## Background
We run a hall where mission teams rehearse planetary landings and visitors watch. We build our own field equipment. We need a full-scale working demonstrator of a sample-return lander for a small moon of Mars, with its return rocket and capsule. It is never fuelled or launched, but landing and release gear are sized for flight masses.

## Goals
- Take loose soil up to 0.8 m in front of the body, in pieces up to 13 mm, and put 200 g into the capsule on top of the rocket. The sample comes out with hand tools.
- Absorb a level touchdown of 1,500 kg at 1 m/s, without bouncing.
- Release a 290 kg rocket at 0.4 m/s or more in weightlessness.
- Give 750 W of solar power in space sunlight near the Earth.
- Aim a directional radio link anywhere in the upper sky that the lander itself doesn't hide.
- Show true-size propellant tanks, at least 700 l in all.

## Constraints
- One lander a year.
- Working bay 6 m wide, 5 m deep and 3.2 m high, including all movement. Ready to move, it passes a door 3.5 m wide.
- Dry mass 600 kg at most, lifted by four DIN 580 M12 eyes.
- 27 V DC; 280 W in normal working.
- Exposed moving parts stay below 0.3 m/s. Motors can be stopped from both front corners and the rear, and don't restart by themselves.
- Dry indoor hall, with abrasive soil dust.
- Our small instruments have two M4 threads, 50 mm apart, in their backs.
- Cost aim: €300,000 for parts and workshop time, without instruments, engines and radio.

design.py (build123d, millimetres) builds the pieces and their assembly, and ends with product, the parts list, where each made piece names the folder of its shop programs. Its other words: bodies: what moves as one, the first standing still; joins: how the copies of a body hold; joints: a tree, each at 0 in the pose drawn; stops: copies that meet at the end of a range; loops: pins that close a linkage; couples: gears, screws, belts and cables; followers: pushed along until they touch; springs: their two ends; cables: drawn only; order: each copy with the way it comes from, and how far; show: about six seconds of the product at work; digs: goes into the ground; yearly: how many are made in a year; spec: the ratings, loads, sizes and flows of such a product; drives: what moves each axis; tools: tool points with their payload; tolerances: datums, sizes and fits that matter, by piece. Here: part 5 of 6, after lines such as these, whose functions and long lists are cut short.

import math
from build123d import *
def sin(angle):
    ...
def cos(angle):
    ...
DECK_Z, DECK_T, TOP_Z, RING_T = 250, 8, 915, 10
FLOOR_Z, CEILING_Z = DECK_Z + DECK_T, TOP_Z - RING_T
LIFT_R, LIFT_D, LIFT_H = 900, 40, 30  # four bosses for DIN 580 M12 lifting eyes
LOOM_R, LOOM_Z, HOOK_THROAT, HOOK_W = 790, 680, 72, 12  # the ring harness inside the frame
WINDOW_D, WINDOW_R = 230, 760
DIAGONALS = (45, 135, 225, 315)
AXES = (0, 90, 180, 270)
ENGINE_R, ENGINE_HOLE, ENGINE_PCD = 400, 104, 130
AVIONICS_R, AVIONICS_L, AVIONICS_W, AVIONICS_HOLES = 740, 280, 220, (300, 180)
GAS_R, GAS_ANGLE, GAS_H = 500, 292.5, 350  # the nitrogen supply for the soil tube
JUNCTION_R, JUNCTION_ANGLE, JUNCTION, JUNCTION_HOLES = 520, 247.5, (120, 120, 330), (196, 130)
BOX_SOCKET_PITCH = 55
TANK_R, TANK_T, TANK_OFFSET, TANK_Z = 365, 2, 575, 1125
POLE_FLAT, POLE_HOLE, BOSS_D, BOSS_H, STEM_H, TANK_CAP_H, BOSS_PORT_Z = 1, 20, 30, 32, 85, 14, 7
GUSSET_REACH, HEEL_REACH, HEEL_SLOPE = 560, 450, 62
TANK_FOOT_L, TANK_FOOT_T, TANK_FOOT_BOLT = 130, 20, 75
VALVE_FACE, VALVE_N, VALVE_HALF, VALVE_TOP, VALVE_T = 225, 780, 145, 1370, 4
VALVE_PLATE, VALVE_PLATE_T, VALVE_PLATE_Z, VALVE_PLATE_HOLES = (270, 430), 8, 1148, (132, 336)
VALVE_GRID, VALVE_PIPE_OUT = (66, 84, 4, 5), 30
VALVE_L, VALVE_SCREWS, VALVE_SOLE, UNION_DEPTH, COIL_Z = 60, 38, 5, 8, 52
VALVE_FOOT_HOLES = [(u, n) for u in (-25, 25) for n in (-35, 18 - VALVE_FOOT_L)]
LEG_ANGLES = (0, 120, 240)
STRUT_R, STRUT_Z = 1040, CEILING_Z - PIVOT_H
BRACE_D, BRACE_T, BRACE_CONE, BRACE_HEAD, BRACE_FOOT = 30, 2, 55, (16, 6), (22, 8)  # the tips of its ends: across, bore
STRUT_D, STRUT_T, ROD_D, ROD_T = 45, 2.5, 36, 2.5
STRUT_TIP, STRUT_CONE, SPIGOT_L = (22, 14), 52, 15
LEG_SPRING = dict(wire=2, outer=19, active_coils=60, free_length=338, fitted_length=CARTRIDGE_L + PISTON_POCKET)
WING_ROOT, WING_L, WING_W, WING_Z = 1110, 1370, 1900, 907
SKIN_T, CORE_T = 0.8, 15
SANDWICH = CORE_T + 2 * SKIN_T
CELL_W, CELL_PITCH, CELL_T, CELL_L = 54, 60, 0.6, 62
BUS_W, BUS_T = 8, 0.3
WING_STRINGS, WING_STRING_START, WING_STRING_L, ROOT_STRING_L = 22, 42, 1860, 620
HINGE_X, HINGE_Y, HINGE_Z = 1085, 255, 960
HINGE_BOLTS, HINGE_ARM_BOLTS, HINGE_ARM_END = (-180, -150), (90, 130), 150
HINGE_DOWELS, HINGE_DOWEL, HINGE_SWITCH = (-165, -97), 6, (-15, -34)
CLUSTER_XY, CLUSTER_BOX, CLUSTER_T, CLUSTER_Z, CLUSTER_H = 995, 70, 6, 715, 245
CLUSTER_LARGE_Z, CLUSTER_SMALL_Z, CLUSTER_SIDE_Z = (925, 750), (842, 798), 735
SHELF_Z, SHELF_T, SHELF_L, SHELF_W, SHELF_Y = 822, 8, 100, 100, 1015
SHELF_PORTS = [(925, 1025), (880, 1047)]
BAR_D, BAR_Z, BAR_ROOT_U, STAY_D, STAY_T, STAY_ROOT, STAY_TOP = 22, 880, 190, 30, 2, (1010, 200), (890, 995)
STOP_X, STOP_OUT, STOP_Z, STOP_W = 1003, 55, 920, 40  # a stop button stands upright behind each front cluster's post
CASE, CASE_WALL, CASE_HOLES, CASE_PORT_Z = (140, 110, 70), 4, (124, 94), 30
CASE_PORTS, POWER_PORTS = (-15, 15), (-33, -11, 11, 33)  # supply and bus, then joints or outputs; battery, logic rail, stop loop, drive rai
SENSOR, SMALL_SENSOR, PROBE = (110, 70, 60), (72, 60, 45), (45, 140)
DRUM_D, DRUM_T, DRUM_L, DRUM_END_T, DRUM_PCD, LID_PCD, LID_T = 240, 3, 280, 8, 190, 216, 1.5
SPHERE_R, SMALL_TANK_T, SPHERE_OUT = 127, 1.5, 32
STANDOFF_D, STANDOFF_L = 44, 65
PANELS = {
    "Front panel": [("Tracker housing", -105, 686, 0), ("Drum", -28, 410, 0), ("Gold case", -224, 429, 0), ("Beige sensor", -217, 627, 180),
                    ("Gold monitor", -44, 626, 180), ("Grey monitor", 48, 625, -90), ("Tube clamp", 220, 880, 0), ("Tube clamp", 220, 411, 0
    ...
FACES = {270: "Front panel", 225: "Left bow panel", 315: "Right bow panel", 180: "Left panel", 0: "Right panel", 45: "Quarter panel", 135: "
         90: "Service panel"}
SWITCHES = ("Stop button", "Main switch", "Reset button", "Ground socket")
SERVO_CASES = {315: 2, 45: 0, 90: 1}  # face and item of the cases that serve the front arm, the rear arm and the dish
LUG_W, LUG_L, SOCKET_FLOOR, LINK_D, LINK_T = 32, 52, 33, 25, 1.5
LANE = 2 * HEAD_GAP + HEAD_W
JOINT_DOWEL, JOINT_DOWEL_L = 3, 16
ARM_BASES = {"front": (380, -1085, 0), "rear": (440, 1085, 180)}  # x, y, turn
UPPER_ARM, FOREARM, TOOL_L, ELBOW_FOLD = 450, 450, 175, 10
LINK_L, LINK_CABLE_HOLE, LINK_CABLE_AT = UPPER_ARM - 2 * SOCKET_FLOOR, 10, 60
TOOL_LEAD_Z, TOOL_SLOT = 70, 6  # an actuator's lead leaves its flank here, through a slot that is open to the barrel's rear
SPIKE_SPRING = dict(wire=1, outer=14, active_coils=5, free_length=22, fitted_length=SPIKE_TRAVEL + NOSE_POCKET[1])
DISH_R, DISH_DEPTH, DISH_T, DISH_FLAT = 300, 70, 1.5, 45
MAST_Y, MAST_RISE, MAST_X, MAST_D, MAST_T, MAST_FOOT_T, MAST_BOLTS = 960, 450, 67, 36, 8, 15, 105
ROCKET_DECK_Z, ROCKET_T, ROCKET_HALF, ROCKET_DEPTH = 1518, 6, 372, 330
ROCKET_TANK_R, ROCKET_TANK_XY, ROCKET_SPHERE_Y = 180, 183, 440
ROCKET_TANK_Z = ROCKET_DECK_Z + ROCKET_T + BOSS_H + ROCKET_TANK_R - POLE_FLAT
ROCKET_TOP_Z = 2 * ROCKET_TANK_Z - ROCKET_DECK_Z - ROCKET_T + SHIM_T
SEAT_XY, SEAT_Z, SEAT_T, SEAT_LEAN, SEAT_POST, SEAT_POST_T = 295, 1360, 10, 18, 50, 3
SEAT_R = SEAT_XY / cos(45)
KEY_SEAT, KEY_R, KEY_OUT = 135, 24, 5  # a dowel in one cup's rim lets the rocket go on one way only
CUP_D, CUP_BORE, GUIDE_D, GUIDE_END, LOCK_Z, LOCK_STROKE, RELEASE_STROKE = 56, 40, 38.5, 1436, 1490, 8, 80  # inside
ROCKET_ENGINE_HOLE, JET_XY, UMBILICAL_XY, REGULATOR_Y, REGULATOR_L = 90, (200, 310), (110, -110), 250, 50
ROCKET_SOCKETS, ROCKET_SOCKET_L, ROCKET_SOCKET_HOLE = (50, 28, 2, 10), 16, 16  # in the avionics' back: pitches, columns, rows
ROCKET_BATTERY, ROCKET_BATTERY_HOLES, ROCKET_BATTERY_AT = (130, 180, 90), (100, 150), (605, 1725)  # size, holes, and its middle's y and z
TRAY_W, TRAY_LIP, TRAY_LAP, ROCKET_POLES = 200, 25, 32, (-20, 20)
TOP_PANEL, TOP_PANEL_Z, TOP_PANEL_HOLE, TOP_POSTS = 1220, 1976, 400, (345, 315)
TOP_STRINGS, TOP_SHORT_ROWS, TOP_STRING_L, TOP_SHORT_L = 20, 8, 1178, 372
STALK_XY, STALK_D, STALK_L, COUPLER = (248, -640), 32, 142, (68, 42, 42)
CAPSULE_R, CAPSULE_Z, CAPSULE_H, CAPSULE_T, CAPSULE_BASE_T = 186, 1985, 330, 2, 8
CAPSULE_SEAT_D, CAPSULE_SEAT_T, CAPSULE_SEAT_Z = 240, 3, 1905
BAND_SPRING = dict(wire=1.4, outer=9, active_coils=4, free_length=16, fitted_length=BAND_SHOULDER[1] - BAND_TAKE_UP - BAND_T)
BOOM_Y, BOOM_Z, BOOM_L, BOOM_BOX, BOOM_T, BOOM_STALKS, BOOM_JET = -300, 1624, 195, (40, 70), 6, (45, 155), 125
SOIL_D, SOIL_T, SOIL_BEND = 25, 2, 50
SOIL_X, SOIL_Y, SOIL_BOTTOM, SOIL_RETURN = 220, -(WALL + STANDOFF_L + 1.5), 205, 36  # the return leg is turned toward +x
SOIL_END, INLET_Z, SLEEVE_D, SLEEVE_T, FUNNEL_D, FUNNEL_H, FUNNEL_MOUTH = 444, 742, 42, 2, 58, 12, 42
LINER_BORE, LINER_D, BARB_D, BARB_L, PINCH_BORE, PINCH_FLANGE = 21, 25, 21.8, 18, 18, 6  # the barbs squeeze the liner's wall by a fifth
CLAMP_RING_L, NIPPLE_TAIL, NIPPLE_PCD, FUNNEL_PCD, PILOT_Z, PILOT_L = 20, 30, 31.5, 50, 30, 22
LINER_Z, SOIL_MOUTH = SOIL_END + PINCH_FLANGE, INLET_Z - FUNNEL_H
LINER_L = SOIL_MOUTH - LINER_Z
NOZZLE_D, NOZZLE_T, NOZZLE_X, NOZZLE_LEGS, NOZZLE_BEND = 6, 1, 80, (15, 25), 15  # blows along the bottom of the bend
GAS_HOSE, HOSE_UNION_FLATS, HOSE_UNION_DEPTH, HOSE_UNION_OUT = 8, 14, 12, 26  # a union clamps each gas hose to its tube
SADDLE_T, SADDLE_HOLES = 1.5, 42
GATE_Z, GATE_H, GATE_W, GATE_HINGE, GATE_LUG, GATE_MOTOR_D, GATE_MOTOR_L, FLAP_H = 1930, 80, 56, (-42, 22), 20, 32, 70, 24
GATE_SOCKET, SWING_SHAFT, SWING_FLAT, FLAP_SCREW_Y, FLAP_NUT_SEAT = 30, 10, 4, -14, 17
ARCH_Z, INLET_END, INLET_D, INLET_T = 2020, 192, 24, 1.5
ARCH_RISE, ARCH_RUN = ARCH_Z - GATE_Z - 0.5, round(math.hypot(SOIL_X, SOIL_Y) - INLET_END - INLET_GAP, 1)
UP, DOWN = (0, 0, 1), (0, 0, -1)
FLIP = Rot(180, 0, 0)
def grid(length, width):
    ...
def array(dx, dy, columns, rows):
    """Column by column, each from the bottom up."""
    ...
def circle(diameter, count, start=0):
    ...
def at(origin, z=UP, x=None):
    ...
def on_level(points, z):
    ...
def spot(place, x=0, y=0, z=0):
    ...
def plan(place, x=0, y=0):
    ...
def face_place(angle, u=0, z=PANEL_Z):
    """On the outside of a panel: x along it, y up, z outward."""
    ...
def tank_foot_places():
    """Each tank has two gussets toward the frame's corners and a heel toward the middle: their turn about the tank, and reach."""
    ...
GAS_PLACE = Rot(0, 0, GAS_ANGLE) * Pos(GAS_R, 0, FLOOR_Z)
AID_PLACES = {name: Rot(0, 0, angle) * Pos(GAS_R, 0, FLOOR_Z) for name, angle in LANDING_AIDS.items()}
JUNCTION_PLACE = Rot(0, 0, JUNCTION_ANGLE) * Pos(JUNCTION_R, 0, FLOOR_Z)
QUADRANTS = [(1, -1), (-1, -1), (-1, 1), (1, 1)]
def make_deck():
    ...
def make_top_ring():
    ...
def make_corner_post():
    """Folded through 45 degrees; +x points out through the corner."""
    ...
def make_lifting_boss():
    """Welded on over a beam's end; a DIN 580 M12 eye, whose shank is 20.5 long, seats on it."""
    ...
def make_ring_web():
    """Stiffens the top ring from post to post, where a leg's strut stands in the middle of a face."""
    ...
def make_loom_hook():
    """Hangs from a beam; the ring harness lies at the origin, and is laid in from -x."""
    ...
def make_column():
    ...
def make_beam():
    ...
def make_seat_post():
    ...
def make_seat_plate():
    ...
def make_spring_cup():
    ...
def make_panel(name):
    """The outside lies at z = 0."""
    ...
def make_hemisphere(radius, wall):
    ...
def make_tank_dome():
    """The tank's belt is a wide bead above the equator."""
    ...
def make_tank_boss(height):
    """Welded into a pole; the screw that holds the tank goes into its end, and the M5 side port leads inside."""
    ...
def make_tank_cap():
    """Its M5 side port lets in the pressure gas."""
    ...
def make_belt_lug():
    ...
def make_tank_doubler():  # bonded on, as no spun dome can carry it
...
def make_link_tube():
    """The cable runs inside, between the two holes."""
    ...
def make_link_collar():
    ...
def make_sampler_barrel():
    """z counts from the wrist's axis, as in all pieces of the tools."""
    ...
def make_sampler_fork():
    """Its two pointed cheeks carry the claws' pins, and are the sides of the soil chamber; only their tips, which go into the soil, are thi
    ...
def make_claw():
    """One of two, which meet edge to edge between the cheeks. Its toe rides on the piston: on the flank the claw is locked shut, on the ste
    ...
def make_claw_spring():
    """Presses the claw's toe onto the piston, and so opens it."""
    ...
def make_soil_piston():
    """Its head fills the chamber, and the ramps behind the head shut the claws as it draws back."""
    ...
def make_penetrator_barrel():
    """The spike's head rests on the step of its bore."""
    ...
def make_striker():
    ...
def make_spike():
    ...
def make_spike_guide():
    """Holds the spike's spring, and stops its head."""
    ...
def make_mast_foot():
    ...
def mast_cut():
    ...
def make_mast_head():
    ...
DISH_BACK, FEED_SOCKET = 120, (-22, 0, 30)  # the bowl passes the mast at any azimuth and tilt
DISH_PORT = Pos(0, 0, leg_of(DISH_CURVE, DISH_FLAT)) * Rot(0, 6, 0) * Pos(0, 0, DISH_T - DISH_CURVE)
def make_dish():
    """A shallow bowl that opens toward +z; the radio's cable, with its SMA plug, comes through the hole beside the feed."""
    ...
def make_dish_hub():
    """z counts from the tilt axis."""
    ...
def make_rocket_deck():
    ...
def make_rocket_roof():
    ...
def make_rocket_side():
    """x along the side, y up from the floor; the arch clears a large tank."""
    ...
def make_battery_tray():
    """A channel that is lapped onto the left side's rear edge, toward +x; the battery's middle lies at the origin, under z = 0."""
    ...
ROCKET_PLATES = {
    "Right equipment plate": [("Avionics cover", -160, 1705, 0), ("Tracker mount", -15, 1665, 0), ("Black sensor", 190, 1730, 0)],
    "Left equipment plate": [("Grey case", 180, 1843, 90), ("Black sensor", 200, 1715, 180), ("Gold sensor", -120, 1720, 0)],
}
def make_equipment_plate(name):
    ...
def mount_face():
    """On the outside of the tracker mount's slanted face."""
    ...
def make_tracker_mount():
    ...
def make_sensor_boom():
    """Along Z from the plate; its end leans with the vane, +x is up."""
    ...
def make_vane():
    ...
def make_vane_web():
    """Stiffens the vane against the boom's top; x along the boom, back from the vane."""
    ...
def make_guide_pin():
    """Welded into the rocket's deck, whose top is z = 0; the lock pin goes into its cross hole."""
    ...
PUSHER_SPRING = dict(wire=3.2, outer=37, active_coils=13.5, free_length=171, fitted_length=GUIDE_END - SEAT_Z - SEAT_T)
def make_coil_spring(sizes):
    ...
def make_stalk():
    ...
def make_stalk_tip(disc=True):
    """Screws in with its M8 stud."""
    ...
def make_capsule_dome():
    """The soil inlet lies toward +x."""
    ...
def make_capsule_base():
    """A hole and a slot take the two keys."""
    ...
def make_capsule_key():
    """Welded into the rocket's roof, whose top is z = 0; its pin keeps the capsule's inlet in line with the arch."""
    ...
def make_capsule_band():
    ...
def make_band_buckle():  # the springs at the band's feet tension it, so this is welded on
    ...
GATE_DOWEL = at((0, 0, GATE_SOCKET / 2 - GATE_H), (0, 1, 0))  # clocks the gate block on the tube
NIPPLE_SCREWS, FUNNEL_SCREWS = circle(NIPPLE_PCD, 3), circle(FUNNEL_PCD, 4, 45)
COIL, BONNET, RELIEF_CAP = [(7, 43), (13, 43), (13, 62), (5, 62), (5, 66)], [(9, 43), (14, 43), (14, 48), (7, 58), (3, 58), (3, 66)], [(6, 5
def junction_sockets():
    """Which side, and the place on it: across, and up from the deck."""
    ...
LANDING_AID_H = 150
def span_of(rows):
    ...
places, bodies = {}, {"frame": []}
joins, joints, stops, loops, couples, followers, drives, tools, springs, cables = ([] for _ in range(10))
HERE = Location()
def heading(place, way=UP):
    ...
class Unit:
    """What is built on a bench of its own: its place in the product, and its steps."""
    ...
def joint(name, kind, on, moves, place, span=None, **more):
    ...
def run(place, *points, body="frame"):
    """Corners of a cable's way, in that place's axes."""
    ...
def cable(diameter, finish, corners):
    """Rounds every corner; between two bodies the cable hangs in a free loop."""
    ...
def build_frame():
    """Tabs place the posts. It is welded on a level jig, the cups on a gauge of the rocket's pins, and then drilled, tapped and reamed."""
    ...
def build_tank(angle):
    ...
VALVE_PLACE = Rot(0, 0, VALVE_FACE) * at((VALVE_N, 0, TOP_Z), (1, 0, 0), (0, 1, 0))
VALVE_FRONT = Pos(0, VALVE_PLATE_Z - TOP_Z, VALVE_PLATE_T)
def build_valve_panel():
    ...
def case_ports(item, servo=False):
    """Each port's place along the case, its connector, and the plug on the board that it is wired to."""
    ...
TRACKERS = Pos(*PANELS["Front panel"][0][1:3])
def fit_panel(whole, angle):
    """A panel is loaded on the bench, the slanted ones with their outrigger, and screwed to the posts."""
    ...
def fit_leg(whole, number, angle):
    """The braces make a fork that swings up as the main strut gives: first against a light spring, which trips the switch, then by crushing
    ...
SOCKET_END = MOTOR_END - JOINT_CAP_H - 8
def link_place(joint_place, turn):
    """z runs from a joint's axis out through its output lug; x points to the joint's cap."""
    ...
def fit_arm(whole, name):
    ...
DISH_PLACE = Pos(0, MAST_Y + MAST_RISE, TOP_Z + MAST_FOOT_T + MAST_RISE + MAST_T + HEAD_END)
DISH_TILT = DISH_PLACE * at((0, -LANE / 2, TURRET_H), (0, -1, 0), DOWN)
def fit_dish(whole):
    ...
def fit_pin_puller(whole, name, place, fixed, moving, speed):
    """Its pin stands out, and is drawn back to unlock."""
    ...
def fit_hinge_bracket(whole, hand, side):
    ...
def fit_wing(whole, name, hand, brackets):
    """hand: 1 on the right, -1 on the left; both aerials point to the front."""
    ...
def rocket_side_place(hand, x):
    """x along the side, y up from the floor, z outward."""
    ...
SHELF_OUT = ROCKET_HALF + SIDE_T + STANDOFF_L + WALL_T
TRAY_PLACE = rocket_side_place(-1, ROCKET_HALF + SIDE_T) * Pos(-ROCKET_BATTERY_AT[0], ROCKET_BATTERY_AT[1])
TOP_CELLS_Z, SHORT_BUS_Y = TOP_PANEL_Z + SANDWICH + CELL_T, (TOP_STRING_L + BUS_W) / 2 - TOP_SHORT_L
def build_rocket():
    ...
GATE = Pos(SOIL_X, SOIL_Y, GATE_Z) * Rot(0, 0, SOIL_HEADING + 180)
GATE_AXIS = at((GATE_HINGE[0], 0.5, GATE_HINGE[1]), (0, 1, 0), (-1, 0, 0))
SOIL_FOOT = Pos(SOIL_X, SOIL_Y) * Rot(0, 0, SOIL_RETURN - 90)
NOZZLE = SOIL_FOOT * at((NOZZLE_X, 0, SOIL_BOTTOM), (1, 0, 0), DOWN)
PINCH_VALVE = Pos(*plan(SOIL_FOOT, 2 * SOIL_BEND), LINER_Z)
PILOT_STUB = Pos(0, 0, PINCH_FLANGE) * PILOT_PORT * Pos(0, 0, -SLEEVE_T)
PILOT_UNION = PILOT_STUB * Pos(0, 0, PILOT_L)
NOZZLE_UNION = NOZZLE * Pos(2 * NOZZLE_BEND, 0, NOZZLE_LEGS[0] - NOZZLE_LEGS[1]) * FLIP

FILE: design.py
def build_pinch_valve(pipe):
    """The liner is not bonded: two barbs clamp its ends, and seven screws let it out."""
    unit, top = Unit("pinch valve", PINCH_VALVE), Pos(0, 0, LINER_L) * FLIP
    sleeve = unit.put("Loading sleeve", Pos(0, 0, PINCH_FLANGE))
    stub = unit.put("Pilot stub", PILOT_STUB, travel=20, weld=sleeve)
    unit.put("Lower clamp ring", way=DOWN, travel=30, glue=sleeve)
    unit.put("Upper clamp ring", top, DOWN, 30, glue=sleeve)
    unit.put("Pinch liner", travel=LINER_L + 10)
    unit.put("Pinch nipple", way=DOWN, travel=30, glue=pipe)
    unit.screws(3, 16, NIPPLE_SCREWS, Pos(0, 0, -PINCH_FLANGE) * FLIP)
    unit.put("Funnel", top, DOWN, 30)
    unit.screws(3, 20, FUNNEL_SCREWS, Pos(0, 0, LINER_L + FUNNEL_H))
    unit.put("Hose union", PILOT_UNION, travel=20, crimp=stub)
    return unit


def fit_soil_tube(whole):
    unit = Unit("soil tube")
    pipe = unit.put("Soil tube", SOIL_FOOT)
    nozzle = unit.put("Gas nozzle", NOZZLE, travel=60, weld=pipe)
    unit.put("Hose union", NOZZLE_UNION, travel=20, crimp=nozzle)
    unit.take(build_pinch_valve(pipe), UP, 60)
    block = unit.put("Gate block", GATE, glue=pipe)
    unit.put("Joint dowel", GATE * GATE_DOWEL * Pos(0, 0, SOIL_D / 2 - SOIL_T + 0.3), travel=25, press=block)
    motor = unit.put("Swing motor", GATE * GATE_AXIS, glue=block)
    shaft = unit.put("Swing shaft", GATE * GATE_AXIS, body="soil arch", also=True)
    flap = unit.put("Gate flap", GATE, (0, -1, 0), body="soil arch")
    unit.put("Flap set screw", GATE * GATE_AXIS * at((SWING_FLAT + 16, 0, FLAP_SCREW_Y - 0.5), (1, 0, 0)), body="soil arch", travel=20)
    unit.put("Flap lock nut", GATE * GATE_AXIS * at((FLAP_NUT_SEAT, 0, FLAP_SCREW_Y - 0.5), (1, 0, 0)), body="soil arch", travel=10)
    arch = unit.put("Soil arch", GATE * Pos(0, 0, ARCH_Z - GATE_Z - ARCH_RISE), body="soil arch", glue=flap)
    unit.put("Arch collar", GATE * at((ARCH_RUN, 0, ARCH_Z - GATE_Z), (-1, 0, 0)), DOWN, 30, "soil arch", glue=arch)
    clamps = [face_place(270, u, z) * Pos(0, 0, STANDOFF_L + SADDLE_T) for item, u, z, _ in PANELS["Front panel"] if item == "Tube clamp"]
    for clamp in clamps:
        unit.put("Saddle", clamp * Rot(0, 180, 0), clamp=pipe)
        unit.put("Saddle", clamp, travel=30, clamp=pipe)
    whole.take(unit)
    whole.route((0, 0, 50), (0, -900, 0))
    for clamp in clamps:
        whole.screws(4, 12, circle(2 * SADDLE_HOLES, 2), clamp * Pos(0, 0, SADDLE_T))
    joint("soil arch", "hinge", "frame", "soil arch", GATE * GATE_AXIS * FLIP, (0, 85))
    drives.append({"joint": "soil arch", "by": [motor, shaft], "rated": 10, "peak": 15, "speed": 5, "brake": True})


def build_lander():
    lander = Unit("lander")
    frame, cups = build_frame()
    lander.take(frame)
    for angle, box in zip(AXES, ("Inertial unit", "Battery", "Radio", "Computer")):
        engine, seat = Rot(0, 0, angle) * Pos(ENGINE_R, 0, FLOOR_Z), Rot(0, 0, angle) * Pos(AVIONICS_R, 0, FLOOR_Z) * Rot(0, 0, 90)
        lander.put("Engine", engine, travel=750)
        lander.screws(6, 14, circle(ENGINE_PCD, 4, 45), engine * Pos(0, 0, 6))
        lander.put(box, seat, (0, -1, 0), 400)
        lander.screws(6, 14, grid(*AVIONICS_HOLES), seat * Pos(0, 0, 6))
    lander.put("Nitrogen supply", GAS_PLACE, travel=750)
    lander.screws(6, 14, circle(ENGINE_PCD, 4, 45), GAS_PLACE * Pos(0, 0, 6))
    for name, place in AID_PLACES.items():
        lander.put(name, place, travel=750)
        lander.screws(6, 14, circle(ENGINE_PCD, 4, 45), place * Pos(0, 0, 6))
    lander.put("Junction box", JUNCTION_PLACE, travel=750)
    lander.screws(6, 14, grid(*JUNCTION_HOLES), JUNCTION_PLACE * Pos(0, 0, 6))
    for angle in AXES:
        tank = build_tank(angle)
        lander.take(tank, UP, 800)
        for turn, reach in tank_foot_places():
            bolt = Rot(0, 0, turn) * Pos(reach - TANK_FOOT_BOLT, 0, CEILING_Z - TANK_Z)
            lander.screws(10, 25, [(0, 0)], tank.place * bolt * FLIP)
            lander.route((0, 0, -230), heading(tank.place, (-20, -plan(bolt)[1], 0)), heading(tank.place, (1000, 0, 0)))
    lander.take(build_valve_panel())
    lander.route(heading(VALVE_PLACE, (0, 0, 60)), (0, 0, LIFT_H + 5), heading(VALVE_PLACE, (0, 0, 450)))
    lander.screws(6, 12, [(u, -n) for u, n in VALVE_FOOT_HOLES], VALVE_PLACE * at((0, VALVE_T, 0), (0, 1, 0), (1, 0, 0)))
    brackets = {hand: [fit_hinge_bracket(lander, hand, side) for side in (-1, 1)] for hand in WINGS.values()}
    for angle in FACES:
        fit_panel(lander, angle)
    legs = [fit_leg(lander, k + 1, angle) for k, angle in enumerate(LEG_ANGLES)]
    arms = {name: fit_arm(lander, name) for name in ARM_BASES}
    fit_dish(lander)
    key = Rot(0, 0, KEY_SEAT) * Pos(SEAT_R + KEY_R, 0, ROCKET_DECK_Z + KEY_OUT - JOINT_DOWEL_L)
    lander.put("Joint dowel", key, travel=20, glue=cups[DIAGONALS.index(KEY_SEAT)])
    seats = [Rot(0, 0, angle) * Pos(SEAT_R, 0) for angle in DIAGONALS]
    for seat in seats:
        spring = lander.put("Pusher spring", seat * Pos(0, 0, SEAT_Z + SEAT_T), travel=180)
        springs.append({"copy": spring, "from": ["frame", spot(seat, z=SEAT_Z + SEAT_T)], "to": ["rocket", spot(seat, z=GUIDE_END)]})
    locks = [seat * at((-CUP_D / 2, 0, LOCK_Z), (-1, 0, 0)) for seat in seats]
    pins = {}
    for name, lock in zip(UNLOCKED, locks):
        pins[fit_pin_puller(lander, name, lock, "Pin puller", "Lock pin", 200)] = heading(lock, (0, 0, LOCK_STROKE))
        lander.route(heading(lock, (0, 0, 25)), (0, 0, 200))
    lander.take(build_rocket())
    lander.steps[-1]["aside"] = pins  # the locks are held open while it is lowered
    fit_soil_tube(lander)
    for name, hand in WINGS.items():
        fit_wing(lander, name, hand, brackets[hand])
    # The springs part the rocket from the lander on Phobos; on Earth it is heavier than they push, and a crane lifts it
    joint("rocket release", "slide", "frame", "rocket", Pos(0, 0, LOCK_Z), (0, RELEASE_STROKE), comes_out=True, after={"soil arch": 85, **UNLOCKED})
    stops.append({"joint": "rocket release", "at": 0, "between": ["Rocket deck-1", cups[0]]})
    return lander, legs, arms, locks


UNLOCKED = {f"rocket lock {k + 1}": LOCK_STROKE for k in range(4)}
WINGS = {"right wing": 1, "left wing": -1}
lander, legs, arms, locks = build_lander()


# Cables and hoses
# They are laced and tied to the structure every 150 mm, and the ties are not drawn

LOOM_STEP, HARNESS_Y = 15, -330
THIN, DARK, YELLOW, HOSE = 3.5, "black rubber", "#d9a01e plastic", "stainless steel"
threaded, free_sockets = {}, junction_sockets()

# The way of each lead over its panel, from the socket to the grommet: along the face, height
LEAD_WAYS = {
    ("Front panel", 2): [(-190, 552)], ("Front panel", 3): [(-170, 566)], ("Front panel", 5): [(104, 556)],
    ("Left bow panel", 1): [(30, 884), (48, 700)], ("Left bow panel", 3): [(10, 420), (70, 520)], ("Left bow panel", 5): [(40, 430), (105, 500)],
    ("Right bow panel", 0): [(-60, 706), (-20, 600)], ("Right bow panel", 2): [(20, 312)], ("Right bow panel", 3): [(30, 812), (-12, 770), (-8, 620)],
    ("Right panel", 1): [(-70, 300)],
}

def loom(start, end):
    """Along the ring harness inside the frame, the shorter way round."""
    first, last = (math.degrees(math.atan2(point.Y, point.X)) for point in (start, end))
    turn, strand = (last - first + 180) % 360 - 180, 137.5 * len(cables)
    count, r = round(abs(turn) / LOOM_STEP), LOOM_R + 14 * cos(strand)
    return run(HERE, *[(r * cos(first + turn * k / count), r * sin(first + turn * k / count), LOOM_Z + 14 * sin(strand)) for k in range(1, count)])


def connect(start, end, diameter=THIN, finish=DARK):
    """start and end each run from a terminal to the inside of the frame."""
    cable(diameter, finish, start + loom(start[-1][1], end[-1][1]) + end[::-1])


def deck_box(angle, socket):
    """Socket -2 to 2 of a box on the deck."""
    x, y = BOX_SOCKET_PITCH * socket, AVIONICS_W / 2 + 20
    return run(Rot(0, 0, angle) * Pos(AVIONICS_R, 0, FLOOR_Z) * Rot(0, 0, 90), (x, y, 70), (x, y + 60, 70), (x, y + 60, 260),
               (x, AVIONICS_R - LOOM_R, LOOM_Z - FLOOR_Z - 60))


def junction():
    """The junction box's next free socket; its lead goes aside to the nearest corner, clear of the other plugs, and up."""
    turn, u, z = free_sockets.pop()
    wall, over, corner = JUNCTION[0] / 2, JUNCTION[2] + 45, math.copysign(90 - z / 12, u)
    lead = run(JUNCTION_PLACE * Rot(0, 0, turn), (wall + 12, u, z), (wall + 55, u, z), (wall + 55, corner, z), (wall + 55, corner, over))
    return lead + run(JUNCTION_PLACE, (LOOM_R - JUNCTION_R - 40, plan(Rot(0, 0, turn), wall, corner)[1], over))


def battery(socket):
    return deck_box(90, socket)


def socket_of(item):
    """How far a box's socket stands out toward +y, and its height."""
    size = SENSOR if item.endswith("sensor") else SMALL_SENSOR
    return (CASE[1] / 2 + 28, CASE_PORT_Z) if item.endswith("case") else (size[1] / 2 + 6, size[2] / 2)


def plug(place, item, body="frame", port=0):
    x, (y, z) = case_ports(item)[port][0] if item.endswith("case") else 0, socket_of(item)
    return run(place, (x, y, z), (x, y + 18, z), body=body)


def item_place(angle, index):
    _, u, z, turn = PANELS[FACES[angle]][index]
    return face_place(angle, u, z) * Rot(0, 0, turn)


def plug_on(angle, index, port=0):
    return plug(item_place(angle, index), PANELS[FACES[angle]][index][0], port=port)


def through_grommet(angle):
    """The leads lie side by side in the panel's grommet."""
    threaded[angle] = threaded.get(angle, -1) + 1
    x, y = [*circle(12, 8), (0, 0)][threaded[angle]]
    return run(item_place(angle, -1), (x, y, 28), (x, y, -2), (x, y, -45))


def drop(angle, index, port=0):
    """From an item on a panel to the inside; covered ones are wired through the panel."""
    item = PANELS[FACES[angle]][index][0]
    if item.endswith(("case", "sensor", "monitor")):
        return plug_on(angle, index, port) + run(face_place(angle, 0, 0), *on_level(LEAD_WAYS.get((FACES[angle], index), []), 28)) + through_grommet(angle)
    start = DRUM_END_T if item == "Drum" else -50 if item in SWITCHES else 0
    return run(item_place(angle, index), (0, 0, start), (0, 0, min(start, 0) - 45))


def from_above(x, y, z=TOP_Z + 35):
    """Down through an opening of the top ring."""
    return run(HERE, (x, y, z), (x, y, LOOM_Z + 70))


def front_stop(sx, lane):
    """From a front stop button, under the outrigger's bar and over the top ring, to the inside."""
    way = [(935 - lane, 895, BAR_Z - 40), (893 - lane, 820, TOP_Z + 12), (806 - lane, 575, TOP_Z + 15)]
    lead = run(stop_place(sx), (0, lane, -50), (0, lane, BAR_Z - 40 - STOP_Z))
    return lead + run(HERE, *[(sx * x, -y, z) for x, y, z in way]) + from_above(sx * (730 - lane), -465)


def lay_supply():
    connect(battery(0), drop(90, 3), 6, "red plastic")
    connect(drop(90, 5), battery(-2), 6, "red plastic")
    connect(drop(90, 3), drop(90, 0, 0), 4.5, "red plastic")
    for port in (1, 3):
        connect(drop(90, 0, port), junction(), 4.5, "red plastic")
    connect(drop(90, 0, 2), drop(90, 4))
    for start, end in ((drop(90, 4), drop(90, 2)), (drop(90, 2), front_stop(1, 0)), (front_stop(1, 5), front_stop(-1, 0))):  # the stop loop, from the reset button on
        connect(start, end)
    for socket in (-1, 0, 1):
        connect(deck_box(270, socket), junction(), 6)
    for angle in (0, 180):
        connect(deck_box(angle, 0), junction(), 6)
    for place in AID_PLACES.values():
        connect(run(place, (0, 0, LANDING_AID_H), (0, 0, GAS_H), (LOOM_R - GAS_R, 0, GAS_H + 20)), junction())
    root = WING_ROOT + WING_STRING_START - CELL_W / 2
    right = run(HERE, (root, HARNESS_Y, WING_Z + 6), (1070, -345, 935), body="right wing") + run(
        HERE, (1010, -470, 930), (960, -500, 1000), (880, -520, 1060), (560, -580, 1055), (440, -590, 1130), (395, -545, 1280))
    valley = Rot(0, 0, 315)
    connect(right + run(valley, (470, -52, 1310), (345, -48, 1310), (320, 0, 1150)) + from_above(*plan(valley, 295, -70), 970), battery(-1), 12, YELLOW)
    left = run(HERE, (-root, HARNESS_Y, WING_Z + 6), (-1070, -345, 935), body="left wing") + run(HERE, (-1010, -470, 928), (-880, -570, 926))
    connect(left + from_above(-725, -440, 965), battery(1), 10, YELLOW)


def lay_panels():
    """From the bus ribbons to the harnesses; links join the part strings in series."""
    root, z, edge = WING_ROOT + WING_STRING_START - CELL_W / 2, WING_Z + CELL_T + 2, WING_ROOT - 6
    for name, hand in WINGS.items():
        on_wing = lambda *points: run(HERE, *[(hand * x, y, z) for x, y, z in points], body=name)
        for side, finish in ((1, "red plastic"), (-1, "blue plastic")):
            y = side * (WING_STRING_L - BUS_W) / 2
            cable(3.5, finish, on_wing((root, y, z), (edge, y, z + 1), (edge, y - side * 25, z - 9), (edge, HARNESS_Y + side * 25, z - 9), (edge, HARNESS_Y, z + 1),
                                     (root, HARNESS_Y, z)))
            for k in range(2):
                x, far = root + CELL_W / 2 + k * CELL_PITCH, HINGE_X + HINGE_ARM_END + 18 - 5 * k
                way = [(x, ROOT_STRING_L / 2 + 2), (x, HINGE_Y + 35 - 5 * k), (far, HINGE_Y + 35 - 5 * k), (far, HINGE_Y - 35 + 5 * k), (x, HINGE_Y - 35 + 5 * k),
                       (x, TOP_SHORT_L / 2 - 2)]
                cable(1, DARK, on_wing(*[(x, side * y, z - 1) for x, y in way]))
    on_top = lambda *points: run(HERE, *on_level(points, TOP_CELLS_Z + 1.2), body="rocket")
    end, inner, u = span_of(TOP_STRINGS) / 2, span_of(TOP_SHORT_ROWS) / 2, ROCKET_PLATES["Right equipment plate"][0][1]
    cable(1, DARK, on_top((inner, -SHORT_BUS_Y), (inner + 12, -SHORT_BUS_Y), (inner + 12, SHORT_BUS_Y), (inner, SHORT_BUS_Y)))
    for side, finish in ((1, "red plastic"), (-1, "blue plastic")):
        y = side * (TOP_STRING_L - BUS_W) / 2
        cable(2, finish, on_top((end, y), (end + 10, y), (end + 10, u), (end, u)))


def lay_instruments():
    for angle, name in FACES.items():
        for index, (item, *_) in enumerate(PANELS[name]):
            if item.endswith(("sensor", "monitor", "probe", "cover", "Drum", "Gold case")):
                connect(drop(angle, index), junction())
            if item == "Gold case" and SERVO_CASES.get(angle) != index:
                connect(drop(angle, index, 1), junction(), 4.5)
    housing = face_place(270, 0, 0) * TRACKERS
    for side in (-1, 1):
        camera = run(housing * tracker_shoulder(side), (0, 0, -88), (0, 0, -135))
        connect(camera + run(housing, (side * 40, 175, 60), (95 + side * 8, 262, 45), (215 + side * 8, 290, -20)) + from_above(150 + side * 8, -868, 945), junction(),
                4.5, YELLOW)


def lay_propulsion():
    """Fuel and oxidiser tanks stand in turn; each engine and each cluster is fed from the two beside it."""
    # The model is dry, and its gas bottles are open to the air; the tees where a tank's outlet branches, and the filters, are not drawn
    port = TANK_Z - TANK_R + POLE_FLAT - BOSS_PORT_Z
    tee = (TANK_OFFSET - BOSS_D / 2, 0, port), (ENGINE_R + 90, 0, port - 20)
    for angle in AXES:
        turn = Rot(0, 0, angle)
        cable(8, HOSE, run(turn, *tee, (ENGINE_R, 0, port - 130), (ENGINE_R, 0, FLOOR_Z + 250)))
        cable(8, HOSE, run(turn, *tee, (ENGINE_R, 120, port - 80), (0, ENGINE_R - 130, FLOOR_Z + 300), (0, ENGINE_R - 130, FLOOR_Z + 230),
                           (0, ENGINE_R - 45, FLOOR_Z + 230)))
        connect(run(turn, (ENGINE_R + 45, 0, FLOOR_Z + 230), (ENGINE_R + 90, 0, FLOOR_Z + 230), (LOOM_R, 0, LOOM_Z - 40)), junction())
    for sx, sy in QUADRANTS:
        n = CLUSTER_XY - CLUSTER_BOX / 2
        studs = [(CLUSTER_XY + CLUSTER_BOX / 2 - 8, CLUSTER_XY, z) for z in sorted(CLUSTER_LARGE_Z + CLUSTER_SMALL_Z, reverse=True)]
        behind = lambda stud: (CLUSTER_XY + 5, *stud[1:])
        lead = [studs[0], behind(studs[0]), (CLUSTER_XY, CLUSTER_XY, CLUSTER_Z + CLUSTER_H + 45), (n - 20, n - 40, CLUSTER_Z + CLUSTER_H + 15),
                (n - 60, n - 130, TOP_Z + 5), (820, 570, TOP_Z + 15)]
        connect(run(HERE, *[(sx * x, sy * y, z) for x, y, z in lead]) + from_above(sx * 745, sy * 455), junction(), 5)
        for k, tank in enumerate((90 - 90 * sx, 90 * sy)):
            shifted = [(x, y + (6 - 12 * k) * (index > 1), z) for index, (x, y, z) in enumerate(lead)]
            inside = run(HERE, (sx * 500, sy * 400, port - 40)) + run(Rot(0, 0, tank), *tee[::-1])
            cable(4, HOSE, run(HERE, *[(sx * x, sy * y, z) for x, y, z in shifted]) + from_above(sx * (751 - 12 * k), sy * 455) + inside)
        side, middle = (CLUSTER_XY, CLUSTER_XY + CLUSTER_BOX / 2 - 8, CLUSTER_SIDE_Z), (CLUSTER_XY, CLUSTER_XY, CLUSTER_SIDE_Z)
        upper, lower = SHELF_PORTS
        under, edge = [(*upper, SHELF_Z - 25), (*upper, SHELF_Z)], SHELF_Y + SHELF_W / 2 + 10
        links = [[a, behind(a), behind(b), b] for a, b in zip(studs, studs[1:])] + [
            [studs[-1], behind(studs[-1]), middle, side],
            [side, middle, (CLUSTER_XY, CLUSTER_XY, CLUSTER_Z - 20), (n - 15, CLUSTER_XY, CLUSTER_Z - 20), *under],
            [(*lower, SHELF_Z + SHELF_T), (*lower, SHELF_Z + 25), (lower[0], edge, SHELF_Z + 25), (lower[0] + 15, edge, SHELF_Z - 25), *under]]
        for link in links:  # the harness drops a switched core of its own, and both feeds, at each thruster; they are drawn as one line
            cable(2, DARK, run(HERE, *[(sx * x, sy * y, z) for x, y, z in link]))


def lay_valve_panel():
    """Each gas sphere feeds two columns, and each column one tank: shut-off valve, regulator, second shut-off valve, check valve, relief valve.

    The check valves keep fuel and oxidiser apart. The hoses end in 8 mm stubs; the tee where a sphere's hose branches is not drawn
    """
    (_, pitch, _, rows), front, face = VALVE_GRID, VALVE_PLACE * VALVE_FRONT, Rot(0, 0, VALVE_FACE)
    port, n, outlets = (rows - 1) * pitch / 2 + VALVE_L / 2 - UNION_DEPTH, VALVE_N + VALVE_PLATE_T, {}
    for sphere in (180, VALVE_FACE):
        boss = run(item_place(sphere, 0), *[(x, SPHERE_R - POLE_FLAT + BOSS_PORT_Z, SPHERE_OUT) for x in (BOSS_D / 2, 70, 130)])
        outlets[sphere] = boss + run(item_place(sphere, -1), (0, 0, 28), (0, 0, -2), (0, 0, -45))
    for k, (tank, sphere) in enumerate(((180, 180), (90, 180), (0, VALVE_FACE), (270, VALVE_FACE))):
        u, low = VALVE_PLACES[k * rows]
        side, coil = math.copysign(1, u), COIL[1][0]
        beside = side * 62 + u / 3
        link = [(0, -coil), (0, -coil - 14), (24, -coil - 14), (24, -coil - 14 - 2 * pitch), (0, -coil - 14 - 2 * pitch), (0, -coil - 2 * pitch)]
        cable(2.5, YELLOW, run(front * Pos(u, low + 2 * pitch), *on_level(link, COIL_Z)))  # the upper valve's own two cores
        connect(run(front, (u, low - coil, COIL_Z), (u, low - 50, COIL_Z)) + from_above(*plan(face, n + COIL_Z, beside), TOP_Z + 12), junction(), 4, YELLOW)
        foot = run(front, (u, -port, VALVE_PIPE_OUT), (u, -port - 26, VALVE_PIPE_OUT)) + from_above(*plan(face, n + VALVE_PIPE_OUT, beside), TOP_Z + 12)
        connect(outlets[sphere][-1 if k % 2 else 0:], foot, 4, HOSE)
        lane, cap = side * 42 + u / 6, TANK_Z + TANK_R - POLE_FLAT + BOSS_PORT_Z
        head = run(front, (u, port, VALVE_PIPE_OUT), (u, port + 44, VALVE_PIPE_OUT), (u, port + 44, -60))
        over = run(Rot(0, 0, tank), (150, 0, 1300), (280, 0, 1370), (380, 0, 1452), (470, 0, cap), (TANK_OFFSET - BOSS_D / 2, 0, cap))
        cable(4, HOSE, head + run(face, (560, lane, 1335), (250, lane, 1310)) + over)


def lay_arm(name, source):
    """One cable carries the drive rail and the bus from joint to joint, inside the links. The tool hangs on poles 5 and 6 of the wrist's socket."""
    base, shoulder, elbow, wrist, links, tool = arms[name]
    turret, upper, fore, hand = (f"{name} {part}" for part in ("turret", "upper arm", "forearm", "hand"))
    end, out = SOCKET_END, SOCKET_END - 16

    def inside(link, body):
        top = UPPER_ARM - SOCKET_FLOOR - LINK_CABLE_AT
        return run(link, (34, 0, UPPER_ARM - top), (-3, 0, UPPER_ARM - top), (-3, 0, top), (34, 0, top), body=body)

    cable(THIN, DARK, source + run(base, (0, 0, out - 14), (0, 0, end)))
    cable(THIN, DARK, run(base, (0, 0, end), (0, 0, out), (-66, -22, out), (-70, -30, 0)) + run(base, (-90, 0, 60), body=turret)
          + run(shoulder, (0, 0, out - 14), (0, 0, end), body=turret))
    cable(THIN, DARK, run(shoulder, (0, 0, end), (0, 0, out - 6), body=turret) + run(links[0], (LANE / 2 - out + 6, 0, 60), body=upper) + inside(links[0], upper)
          + run(elbow, (45, 0, out), (0, 0, out), (0, 0, end), body=upper))
    cable(THIN, DARK, run(elbow, (0, 0, end), (0, 0, out), (43, 25, out), (43, 25, 84), (12, 7, 84), body=upper) + run(links[1], (56, 0, 50), body=fore) + inside(links[1], fore)
          + run(wrist, (45, 0, out), (0, 0, out), (0, 0, end), body=fore))
    cable(THIN, DARK, run(wrist, (0, 0, end), (0, 0, out), (34, -34, out), (34, -34, 72), body=fore)
          + run(tool, (50, 0, 30), (40, -32, TOOL_LEAD_Z), (0, -32, TOOL_LEAD_Z), (0, -LINK_D / 2, TOOL_LEAD_Z), body=hand))


def lay_mechanisms():
    lay_arm("front", plug_on(315, 2, 1) + run(HERE, (600, -900, 235), (450, -1040, 205)))
    lay_arm("rear", plug_on(45, 0, 1) + run(face_place(45, 0, 0), (100, 700, 28), (110, 330, 55), (200, 215, 110)))
    out = SOCKET_END - 16
    down_mast = lambda side: run(HERE, *[(side * (MAST_X - 22), MAST_Y + k, TOP_Z + MAST_FOOT_T + k) for k in (MAST_RISE - 150, 110)], (side * 30, 975, 1000),
                                 (side * 110, 900, 975)) + from_above(side * 175, 862)
    connect(run(DISH_PLACE, (0, 0, SOCKET_END), (0, 0, out - 30)) + down_mast(1), drop(90, 1, 1))
    cable(THIN, DARK, run(DISH_PLACE, (0, 0, SOCKET_END), (0, 0, out), (0, 80, out), (0, 80, 10))
          + run(DISH_TILT, (45, 0, out - 10), (0, 0, out - 10), (0, 0, SOCKET_END), body="dish turret"))
    bowl = link_place(DISH_TILT, 180) * Pos(0, 0, DISH_BACK)
    feed = run(bowl * Pos(0, 0, DISH_T), FEED_SOCKET, body="dish") + run(bowl * DISH_PORT, (0, 0, FEED_SOCKET[2] - 3), (0, 0, 2), (0, 0, -30), body="dish")
    connect(feed + run(DISH_TILT, (0, 0, 95), (60, 0, 95), body="dish turret") + run(DISH_PLACE, (0, -85, 0), (0, -85, -90)) + down_mast(-1), deck_box(180, 1), 5,
            "white plastic")
    for k, (angle, switch, opening) in enumerate(zip(LEG_ANGLES, legs, ((855, 165), (-470, 735), (-470, -735)))):
        lead = run(switch, (0, 0, 0), (0, 0, 16), (-40, 0, 16), (-110, 0, -26), (-300, 0, -26), body=f"leg {k + 1} cylinder")
        u = math.copysign(50, Vector(heading(switch)).dot(Vector(heading(Rot(0, 0, angle), (0, 1, 0)))))
        connect(lead + run(Rot(0, 0, angle), (STRUT_R + 20, u, TOP_Z + 30), (960, u, TOP_Z + 30)) + from_above(*opening), junction(), 3)
    for name, hand in WINGS.items():
        turn = Rot(0, 0, 90 - 90 * hand)
        for side in (-1, 1):
            pivot = turn * Pos(HINGE_X, side * HINGE_Y, HINGE_Z)
            latch = run(pivot * on_cheek(*latch_hole()), (0, 0, 45), (0, 0, 60), (-10, -45, 60), (-110, -45, 10))
            switch = run(pivot * on_cheek(*HINGE_SWITCH), (0, 0, 26), (0, 0, 42), (-70, -10, 42), (-100, -48, 5))
            for k, lead in enumerate((latch, switch)):
                connect(lead + run(turn, (910, side * (200 + 5 * k), HINGE_Z + 10)) + from_above(*plan(turn, 850, side * (185 + 5 * k)), HINGE_Z + 10), junction(), 3)
        tip, under = WING_ROOT + WING_L, WING_Z - SANDWICH - 3
        way = [(tip - 2, 330, WING_Z + 14), (tip + 14, 330, WING_Z + 14), (tip + 14, 330, under), (WING_ROOT + 40, 130, under), (WING_ROOT - 30, 130, under)]
        aerial = run(HERE, *[(hand * x, y, z) for x, y, z in way], body=name)
        connect(aerial + run(HERE, (hand * 1030, 175, TOP_Z + 30)) + from_above(hand * 862, 175), deck_box(180, -1), 3)
    for lock, angle in zip(locks, DIAGONALS):
        connect(run(lock, (0, 0, 45), (0, 0, 70)) + run(Rot(0, 0, angle), (315, 0, 1020)) + from_above(*plan(Rot(0, 0, angle), 295, 70)), junction(), 3)
    behind = SOIL_Y + SOIL_D / 2 + 8
    down = run(HERE, (SOIL_X - 35, behind, GATE_Z - 120), (SOIL_X - 6, behind, GATE_Z - 240), (SOIL_X - 6, behind, 1000), (190, behind + 8, 997), (110, -965, 997), (-30, -930, 942))
    connect(run(GATE * GATE_AXIS, (0, 0, GATE_MOTOR_L), (0, 0, GATE_MOTOR_L + 18)) + down + from_above(-150, -866), junction(), 3)
    under = run(NOZZLE_UNION, (0, 0, HOSE_UNION_OUT), (0, 0, 150)) + run(GAS_PLACE, (WINDOW_R - GAS_R, 0, SOIL_BOTTOM - 2 * NOZZLE_BEND - FLOOR_Z))
    cable(GAS_HOSE, "black plastic", under + run(GAS_PLACE, (WINDOW_R - GAS_R - 40, 0, GAS_H), (40, 0, GAS_H)))
    low, bend = SOIL_BOTTOM - 2 * NOZZLE_BEND - 12, HOSE_UNION_OUT + 26
    beside = (16, SLEEVE_D / 2 - SLEEVE_T + PILOT_L + bend)  # clear of the lower clip's standoff
    pilot = run(PINCH_VALVE * PILOT_UNION, (0, 0, HOSE_UNION_OUT), (0, 0, bend)) + run(PINCH_VALVE, (*beside, -14), (*beside, low - LINER_Z))
    cable(GAS_HOSE, "black plastic", pilot + run(GAS_PLACE, (WINDOW_R - GAS_R, 14, low - FLOOR_Z), (WINDOW_R - GAS_R - 40, 14, GAS_H), (40, 9, GAS_H)))
    connect(run(GAS_PLACE, (-40, 0, GAS_H), (-70, 0, GAS_H), (-70, 0, GAS_H + 70), (LOOM_R - GAS_R, 0, GAS_H + 70)), junction(), 3)
    x, y = UMBILICAL_XY
    slack = run(HERE, (x, y, ROCKET_DECK_Z - 28), (x, y, ROCKET_DECK_Z - 60), body="rocket") + run(HERE, (x - 130, y + 90, 1250), (x, y, 1080))
    connect(slack + from_above(*plan(Rot(0, 0, 315), 295, -62), 970), junction(), 5)


def lay_rocket():
    """The rocket has its own panel, battery and computer; the leads are plugged in before the right equipment plate is screwed on."""
    right, left = (rocket_side_place(hand, SHELF_OUT) for hand in (1, -1))
    (_, u, z, _), over = ROCKET_PLATES["Right equipment plate"][0], TOP_PANEL_Z - 12
    on = lambda place, *points: run(place, *points, body="rocket")
    sockets, deep, middle = sorted(array(*ROCKET_SOCKETS), key=lambda socket: socket[1]), -ROCKET_SOCKET_L - 20, ROCKET_HALF - SHELF_OUT - 70

    def avionics(level, *start):
        """From that level along a lane of its own behind the plate, to the elbow plug on the next free socket. start: how far out it comes from."""
        x, y = sockets.pop(0 if level < z else -1)
        lane = u + x + math.copysign(17 + (126 + math.copysign(y, y * (z - level))) / 7, x)
        return on(right, *[(lane, level, n) for n in (*start, deep)], (lane, z + y, deep), (u + x, z + y, deep), (u + x, z + y, -ROCKET_SOCKET_L))

    for k, (item, x, y, turn) in enumerate(ROCKET_PLATES["Left equipment plate"]):
        for port in range(2 if item.endswith("case") else 1):
            up, across = 70 - 30 * k + 6 * port, -200 - 8 * k - 4 * port
            lead = plug(left * Pos(x, y) * Rot(0, 0, turn), item, "rocket", port) + on(left, *[(70, y - 60, 30)] * (turn == 180), (up, over - 40, 30), (up, over, 30))
            cable(THIN, DARK, lead + on(HERE, (-250, across, over), (250, across, over)) + avionics(over, middle))
    item, x, y, turn = ROCKET_PLATES["Right equipment plate"][2]
    cable(THIN, DARK, plug(right * Pos(x, y), item, "rocket") + on(right, (x - 60, over, 30), (0, over, deep)) + avionics(over))
    camera = right * Pos(*ROCKET_PLATES["Right equipment plate"][1][1:3]) * mount_face()
    cable(5, "#6d7a1e plastic", on(camera, (0, 0, -89), (0, 0, -112)) + on(right, (40, 1520, 70), (-190, 1520, 190), (-230, 1720, 140), (-210, 1860, 175))
          + avionics(over, 60))
    edge = TOP_PANEL / 2
    cable(THIN, DARK, on(HERE, (edge - 13, u, TOP_PANEL_Z + SANDWICH + 3), (edge + 18, u, TOP_PANEL_Z + SANDWICH + 5), (edge + 18, u, over)) + avionics(over, 10))
    for pole, finish, lane in zip(ROCKET_POLES, ("red plastic", DARK), (0, 5)):
        socket = on(TRAY_PLACE * Rot(0, 180, 0) * Pos(pole, ROCKET_BATTERY[1] / 2, ROCKET_BATTERY[2] / 2), (0, 12, 0), (0, 70, 0))
        way = [(lane - 290, ROCKET_DEPTH + 40, over), (lane - 290, 225 + lane, over), (290 - lane, 225 + lane, over)]
        cable(THIN, finish, socket + on(HERE, *way) + avionics(over, middle))
    top = ROCKET_DECK_Z + ROCKET_T + 250
    cable(THIN, DARK, on(HERE, (0, 0, top), (0, 0, top + 105), (ROCKET_HALF - 40, 0, top + 105), (ROCKET_HALF - 40, -ROCKET_DEPTH - 30, top + 105),
                         (SHELF_OUT + deep - 14, -ROCKET_DEPTH - 30, top + 105)) + avionics(top + 105, deep - 14))
    (x, y), low, behind = UMBILICAL_XY, ROCKET_DECK_Z + 30, -ROCKET_DEPTH - 30
    cable(5, DARK, on(HERE, (x, y, ROCKET_DECK_Z + 8), (x, y, low), (60, -200, low), (60, behind - 30, low), (SHELF_OUT + deep, behind - 30, low)) + avionics(low))
    roof, gap, gas = ROCKET_TOP_Z + ROCKET_T, TOP_PANEL_Z - 8, ROCKET_TANK_Z + SPHERE_R - POLE_FLAT + BOSS_PORT_Z
    regulator = lambda x, y, below: on(HERE, (x, math.copysign(REGULATOR_Y, y) + y, ROCKET_TOP_Z - below))
    for x, y in grid(2 * JET_XY[0], 2 * JET_XY[1]):
        cable(2.5, DARK, on(HERE, (x, y, roof), (x, y, gap), *[(x, -250, gap)] * (x < 0), (250, -250 if x < 0 else y * 0.7, gap)) + avionics(gap, middle))
        cable(4, HOSE, on(HERE, (x - math.copysign(17, x), y, ROCKET_TOP_Z - 10), (x / 2, y, ROCKET_TOP_Z - 10)) + regulator(math.copysign(12, x), math.copysign(12, y), 10))
    for side in (-1, 1):  # each bottle's regulator feeds the jets and two tanks
        y = side * REGULATOR_Y
        cable(4, HOSE, on(HERE, (0, side * (ROCKET_SPHERE_Y - BOSS_D / 2), gas), (0, y, gas), (0, y, ROCKET_TOP_Z - REGULATOR_L)))
        cable(2.5, DARK, on(HERE, (0, y, roof), (0, y, gap), (250, y, gap)) + avionics(gap, middle))
    boom = left * Pos(-BOOM_Y, BOOM_Z, BOOM_JET)
    jet = on(boom, (BOOM_BOX[0] / 2 - 6, 0, 0), (-BOOM_BOX[0] / 2 - 60, 0, 0))
    cable(2.5, DARK, jet + on(left, (60, BOOM_Z, 30), (10, over - 40, 30), (10, over, 30)) + on(HERE, (-250, -222, over), (250, -222, over))
          + avionics(over, middle))
    cable(4, HOSE, on(boom, (BOOM_BOX[0] / 2 + 10, 0, -17), (BOOM_BOX[0] / 2 + 40, 0, -70))
          + on(HERE, (-ROCKET_HALF - 15, behind, BOOM_Z), (-ROCKET_HALF - 15, behind, ROCKET_TOP_Z - 25), (0, behind, ROCKET_TOP_Z - 25)) + regulator(0, -17, 25))
    for side in (-1, 1):
        x, y, tap = side * STALK_XY[0], STALK_XY[1], roof + STALK_L + COUPLER[2] / 2
        cable(3, "white plastic", on(HERE, (x - side * COUPLER[0] / 2, y, tap), (x - side * 50, y, tap), (x - side * 22, y, tap - 70), (x - side * 22, y, gap),
                                     (x - side * 22, -255, gap), (260, -240, gap)) + avionics(gap, middle))
    boss, reach = ROCKET_TANK_XY / cos(45) - BOSS_D / 2, ROCKET_TANK_R - POLE_FLAT + BOSS_PORT_Z
    for angle in DIAGONALS:  # gas goes into each tank's top, and the engine draws from its bottom
        turn, high, low, side = Rot(0, 0, angle), ROCKET_TANK_Z + reach, ROCKET_TANK_Z - reach, math.copysign(1, cos(angle))
        inlet = on(HERE, *[(side * x, math.copysign(REGULATOR_Y, sin(angle)), high) for x in (17, 60)])
        cable(4, HOSE, inlet + on(turn, (boss - 50, 0, high), (boss, 0, high)))
        cable(6, HOSE, on(turn, (boss, 0, low), (120, 0, low), (56, 0, low + 70), (56, 0, top - 30), (30, 0, top - 30)))


lay_supply()
lay_panels()
lay_instruments()
lay_propulsion()
lay_valve_panel()
lay_mechanisms()
lay_rocket()


def copies(name, piece):
    return [place * piece for place in places[name]]


if __name__ == "__main__":
    assembly = Compound(children=[
        *copies("Deck", make_deck()),  # Deck
        *copies("Top ring", make_top_ring()),  # Top ring
        *copies("Corner post", make_corner_post()),  # Corner post
        *copies("Ring web", make_ring_web()),  # Ring web
        *copies("Lifting boss", make_lifting_boss()),  # Lifting boss
        *copies("Loom hook", make_loom_hook()),  # Loom hook
        *copies("Column", make_column()),  # Column
        *copies("Beam", make_beam()),  # Beam
        *copies("Seat post", make_seat_post()),  # Seat post
        *copies("Seat plate", make_seat_plate()),  # Seat plate
        *copies("Spring cup", make_spring_cup()),  # Spring cup
        *copies("Front panel", make_panel("Front panel")),  # Front panel
        *copies("Left bow panel", make_panel("Left bow panel")),  # Left bow panel
        *copies("Right bow panel", make_panel("Right bow panel")),  # Right bow panel
        *copies("Left panel", make_panel("Left panel")),  # Left panel
        *copies("Right panel", make_panel("Right panel")),  # Right panel
        *copies("Quarter panel", make_panel("Quarter panel")),  # Quarter panel
        *copies("Service panel", make_panel("Service panel")),  # Service panel
        *copies("Tank bowl", make_hemisphere(TANK_R, TANK_T)),  # Tank bowl
        *copies("Tank dome", make_tank_dome()),  # Tank dome
        *copies("Tank boss", make_tank_boss(BOSS_H)),  # Tank boss
        *copies("Tank cap", make_tank_cap()),  # Tank cap
        *copies("Belt lug", make_belt_lug()),  # Belt lug
        *copies("Tank doubler", make_tank_doubler()),  # Tank doubler
        *copies("Tank gusset", make_tank_gusset(GUSSET_REACH)),  # Tank gusset
        *copies("Tank heel", make_tank_gusset(HEEL_REACH)),  # Tank heel
        *copies("Gusset strap", make_gusset_strap()),  # Gusset strap
        *copies("Tank foot", make_tank_foot()),  # Tank foot
        *copies("Sphere half", make_hemisphere(SPHERE_R, SMALL_TANK_T)),  # Sphere half
        *copies("Bottle half", make_hemisphere(SPHERE_R, SMALL_TANK_T)),  # Bottle half
        *copies("Bottle stem", make_tank_boss(STEM_H)),  # Bottle stem
        *copies("Sphere bracket", make_sphere_bracket()),  # Sphere bracket

        *copies("Valve frame", make_valve_frame()),  # Valve frame
        *copies("Valve web", make_valve_web()),  # Valve web
        *copies("Valve plate", make_valve_plate()),  # Valve plate
        *copies("Manifold riser", make_riser()),  # Manifold riser
        *copies("Manifold rail", make_rail()),  # Manifold rail
        *copies("Leg clevis", make_leg_clevis()),  # Leg clevis
        *copies("Leg pin", make_leg_pin()),  # Leg pin
        *copies("Strut eye", make_strut_eye()),  # Strut eye
        *copies("Brace head", make_tube_end(BRACE_D, BRACE_T, BRACE_CONE, BRACE_HEAD)),  # Brace head
        *copies("Brace foot", make_tube_end(BRACE_D, BRACE_T, BRACE_CONE, BRACE_FOOT)),  # Brace foot
        *copies("Brace", make_brace()),  # Brace
        *copies("Knuckle", make_knuckle()),  # Knuckle
        *copies("Pad dish", make_pad_dish()),  # Pad dish
        *copies("Pad cover", make_pad_cover()),  # Pad cover
        *copies("Foot hub", make_foot_hub()),  # Foot hub
        *copies("Foot cap", make_foot_cap()),  # Foot cap
        *copies("Strut cap", make_tube_end(STRUT_D, STRUT_T, STRUT_CONE, STRUT_TIP)),  # Strut cap
        *copies("Strut cylinder", make_strut_cylinder()),  # Strut cylinder
        *copies("Gland", make_gland()),  # Gland
        *copies("Piston", make_piston()),  # Piston
        *copies("Leg spring", make_coil_spring(LEG_SPRING)),  # Leg spring
        *copies("Strut rod", make_strut_rod()),  # Strut rod
        *copies("Stop collar", make_stop_collar()),  # Stop collar
        *copies("Rod foot", make_rod_foot()),  # Rod foot
        *copies("Wing skin", make_wing_skin()),  # Wing skin
        *copies("Wing rib", make_wing_rib()),  # Wing rib
        *copies("Tip bar", make_tip_bar()),  # Tip bar
        *copies("Wing aerial", make_wing_aerial()),  # Wing aerial
        *copies("Hinge bracket", make_hinge_bracket()),  # Hinge bracket
        *copies("Hinge arm", make_hinge_arm()),  # Hinge arm
        *copies("Hinge pin", make_hinge_pin()),  # Hinge pin
        *copies("Spring arbor", make_spring_arbor()),  # Spring arbor
        *copies("Hinge spring", make_hinge_spring()),  # Hinge spring
        *copies("Top skin", make_top_sheet(SKIN_T)),  # Top skin
        *copies("Panel post", make_panel_post()),  # Panel post
        *copies("Outrigger bar", make_mitred_tube(BAR_D, *outrigger_bar_cut())),  # Outrigger bar
        *copies("Outrigger stay", make_mitred_tube(STAY_D, *outrigger_stay_cut())),  # Outrigger stay
        *copies("Footing", make_footing()),  # Footing
        *copies("Cluster post", make_cluster_post()),  # Cluster post
        *copies("Cluster shelf", make_cluster_shelf()),  # Cluster shelf
        *copies("Stop bracket", make_stop_bracket()),  # Stop bracket
        *copies("Gold case", make_case()),  # Gold case
        *copies("Grey case", make_case()),  # Grey case
        *copies("Power case", make_case(POWER_PORTS)),  # Power case
        *copies("Controller board", make_case_board()),  # Controller board
        *copies("Power board", make_case_board()),  # Power board
        *copies("Analyser cover", make_cover("Analyser cover")),  # Analyser cover
        *copies("Spectrometer cover", make_cover("Spectrometer cover")),  # Spectrometer cover
        *copies("Avionics cover", make_cover("Avionics cover")),  # Avionics cover
        *copies("Drum back", make_drum_back()),  # Drum back
        *copies("Drum", make_tube(DRUM_D, DRUM_T, DRUM_L)),  # Drum
        *copies("Drum rim", make_drum_rim()),  # Drum rim
        *copies("Red lid", make_red_lid()),  # Red lid
        *copies("Tracker band", make_tracker_band()),  # Tracker band
        *copies("Tracker cheek", make_tracker_cheek()),  # Tracker cheek
        *copies("Tracker hood", make_hood(125, 100)),  # Tracker hood
        *copies("Rocket hood", make_hood(180, 135)),  # Rocket hood
        *copies("Standoff", make_standoff()),  # Standoff
        *copies("Joint head", make_joint_head()),  # Joint head
        *copies("Base head", make_base_head()),  # Base head
        *copies("Turret head", make_turret_head()),  # Turret head
        *copies("Motor housing", make_motor_housing()),  # Motor housing
        *copies("Bearing shield", make_bearing_shield()),  # Bearing shield
        *copies("Rotor shaft", make_rotor_shaft()),  # Rotor shaft
        *copies("Bearing spacer", make_bearing_spacer()),  # Bearing spacer
        *copies("Centring ring", make_centring_ring()),  # Centring ring
        *copies("Gear cover", make_gear_cover()),  # Gear cover
        *copies("Turret cover", make_gear_cover(turret=True)),  # Turret cover
        *copies("Joint cap", make_joint_cap()),  # Joint cap
        *copies("Driver board", make_joint_board()),  # Driver board
        *copies("Link tube", make_link_tube()),  # Link tube
        *copies("Link collar", make_link_collar()),  # Link collar
        *copies("Sampler barrel", make_sampler_barrel()),  # Sampler barrel
        *copies("Sampler fork", make_sampler_fork()),  # Sampler fork
        *copies("Penetrator barrel", make_penetrator_barrel()),  # Penetrator barrel
        *copies("Claw", make_claw()),  # Claw
        *copies("Claw spring", make_claw_spring()),  # Claw spring
        *copies("Soil piston", make_soil_piston()),  # Soil piston
        *copies("Spike", make_spike()),  # Spike
        *copies("Striker", make_striker()),  # Striker
        *copies("Spike guide", make_spike_guide()),  # Spike guide
        *copies("Spike spring", make_coil_spring(SPIKE_SPRING)),  # Spike spring
        *copies("Mast foot", make_mast_foot()),  # Mast foot
        *copies("Mast tube", make_mitred_tube(MAST_D, *mast_cut())),  # Mast tube
        *copies("Mast head", make_mast_head()),  # Mast head
        *copies("Dish hub", make_dish_hub()),  # Dish hub
        *copies("Dish", make_dish()),  # Dish
        *copies("Rocket deck", make_rocket_deck()),  # Rocket deck
        *copies("Rocket roof", make_rocket_roof()),  # Rocket roof
        *copies("Rocket side", make_rocket_side()),  # Rocket side
        *copies("Battery tray", make_battery_tray()),  # Battery tray
        *copies("Guide pin", make_guide_pin()),  # Guide pin
        *copies("Pusher spring", make_coil_spring(PUSHER_SPRING)),  # Pusher spring
        *copies("Rocket tank half", make_hemisphere(ROCKET_TANK_R, SMALL_TANK_T)),  # Rocket tank half
        *copies("Right equipment plate", make_equipment_plate("Right equipment plate")),  # Right equipment plate
        *copies("Left equipment plate", make_equipment_plate("Left equipment plate")),  # Left equipment plate
        *copies("Tracker mount", make_tracker_mount()),  # Tracker mount
        *copies("Sensor boom", make_sensor_boom()),  # Sensor boom
        *copies("Vane", make_vane()),  # Vane
        *copies("Vane web", make_vane_web()),  # Vane web
        *copies("Stalk", make_stalk()),  # Stalk
        *copies("Aerial disc", make_stalk_tip()),  # Aerial disc
        *copies("Aerial spike", make_stalk_tip(disc=False)),  # Aerial spike
        *copies("Capsule seat", make_tube(CAPSULE_SEAT_D, CAPSULE_SEAT_T, CAPSULE_Z - CAPSULE_SEAT_Z)),  # Capsule seat
        *copies("Capsule dome", make_capsule_dome()),  # Capsule dome
        *copies("Capsule base", make_capsule_base()),  # Capsule base
        *copies("Capsule key", make_capsule_key()),  # Capsule key
        *copies("Capsule band", make_capsule_band()),  # Capsule band
        *copies("Band spring", make_coil_spring(BAND_SPRING)),  # Band spring
        *copies("Band buckle", make_band_buckle()),  # Band buckle
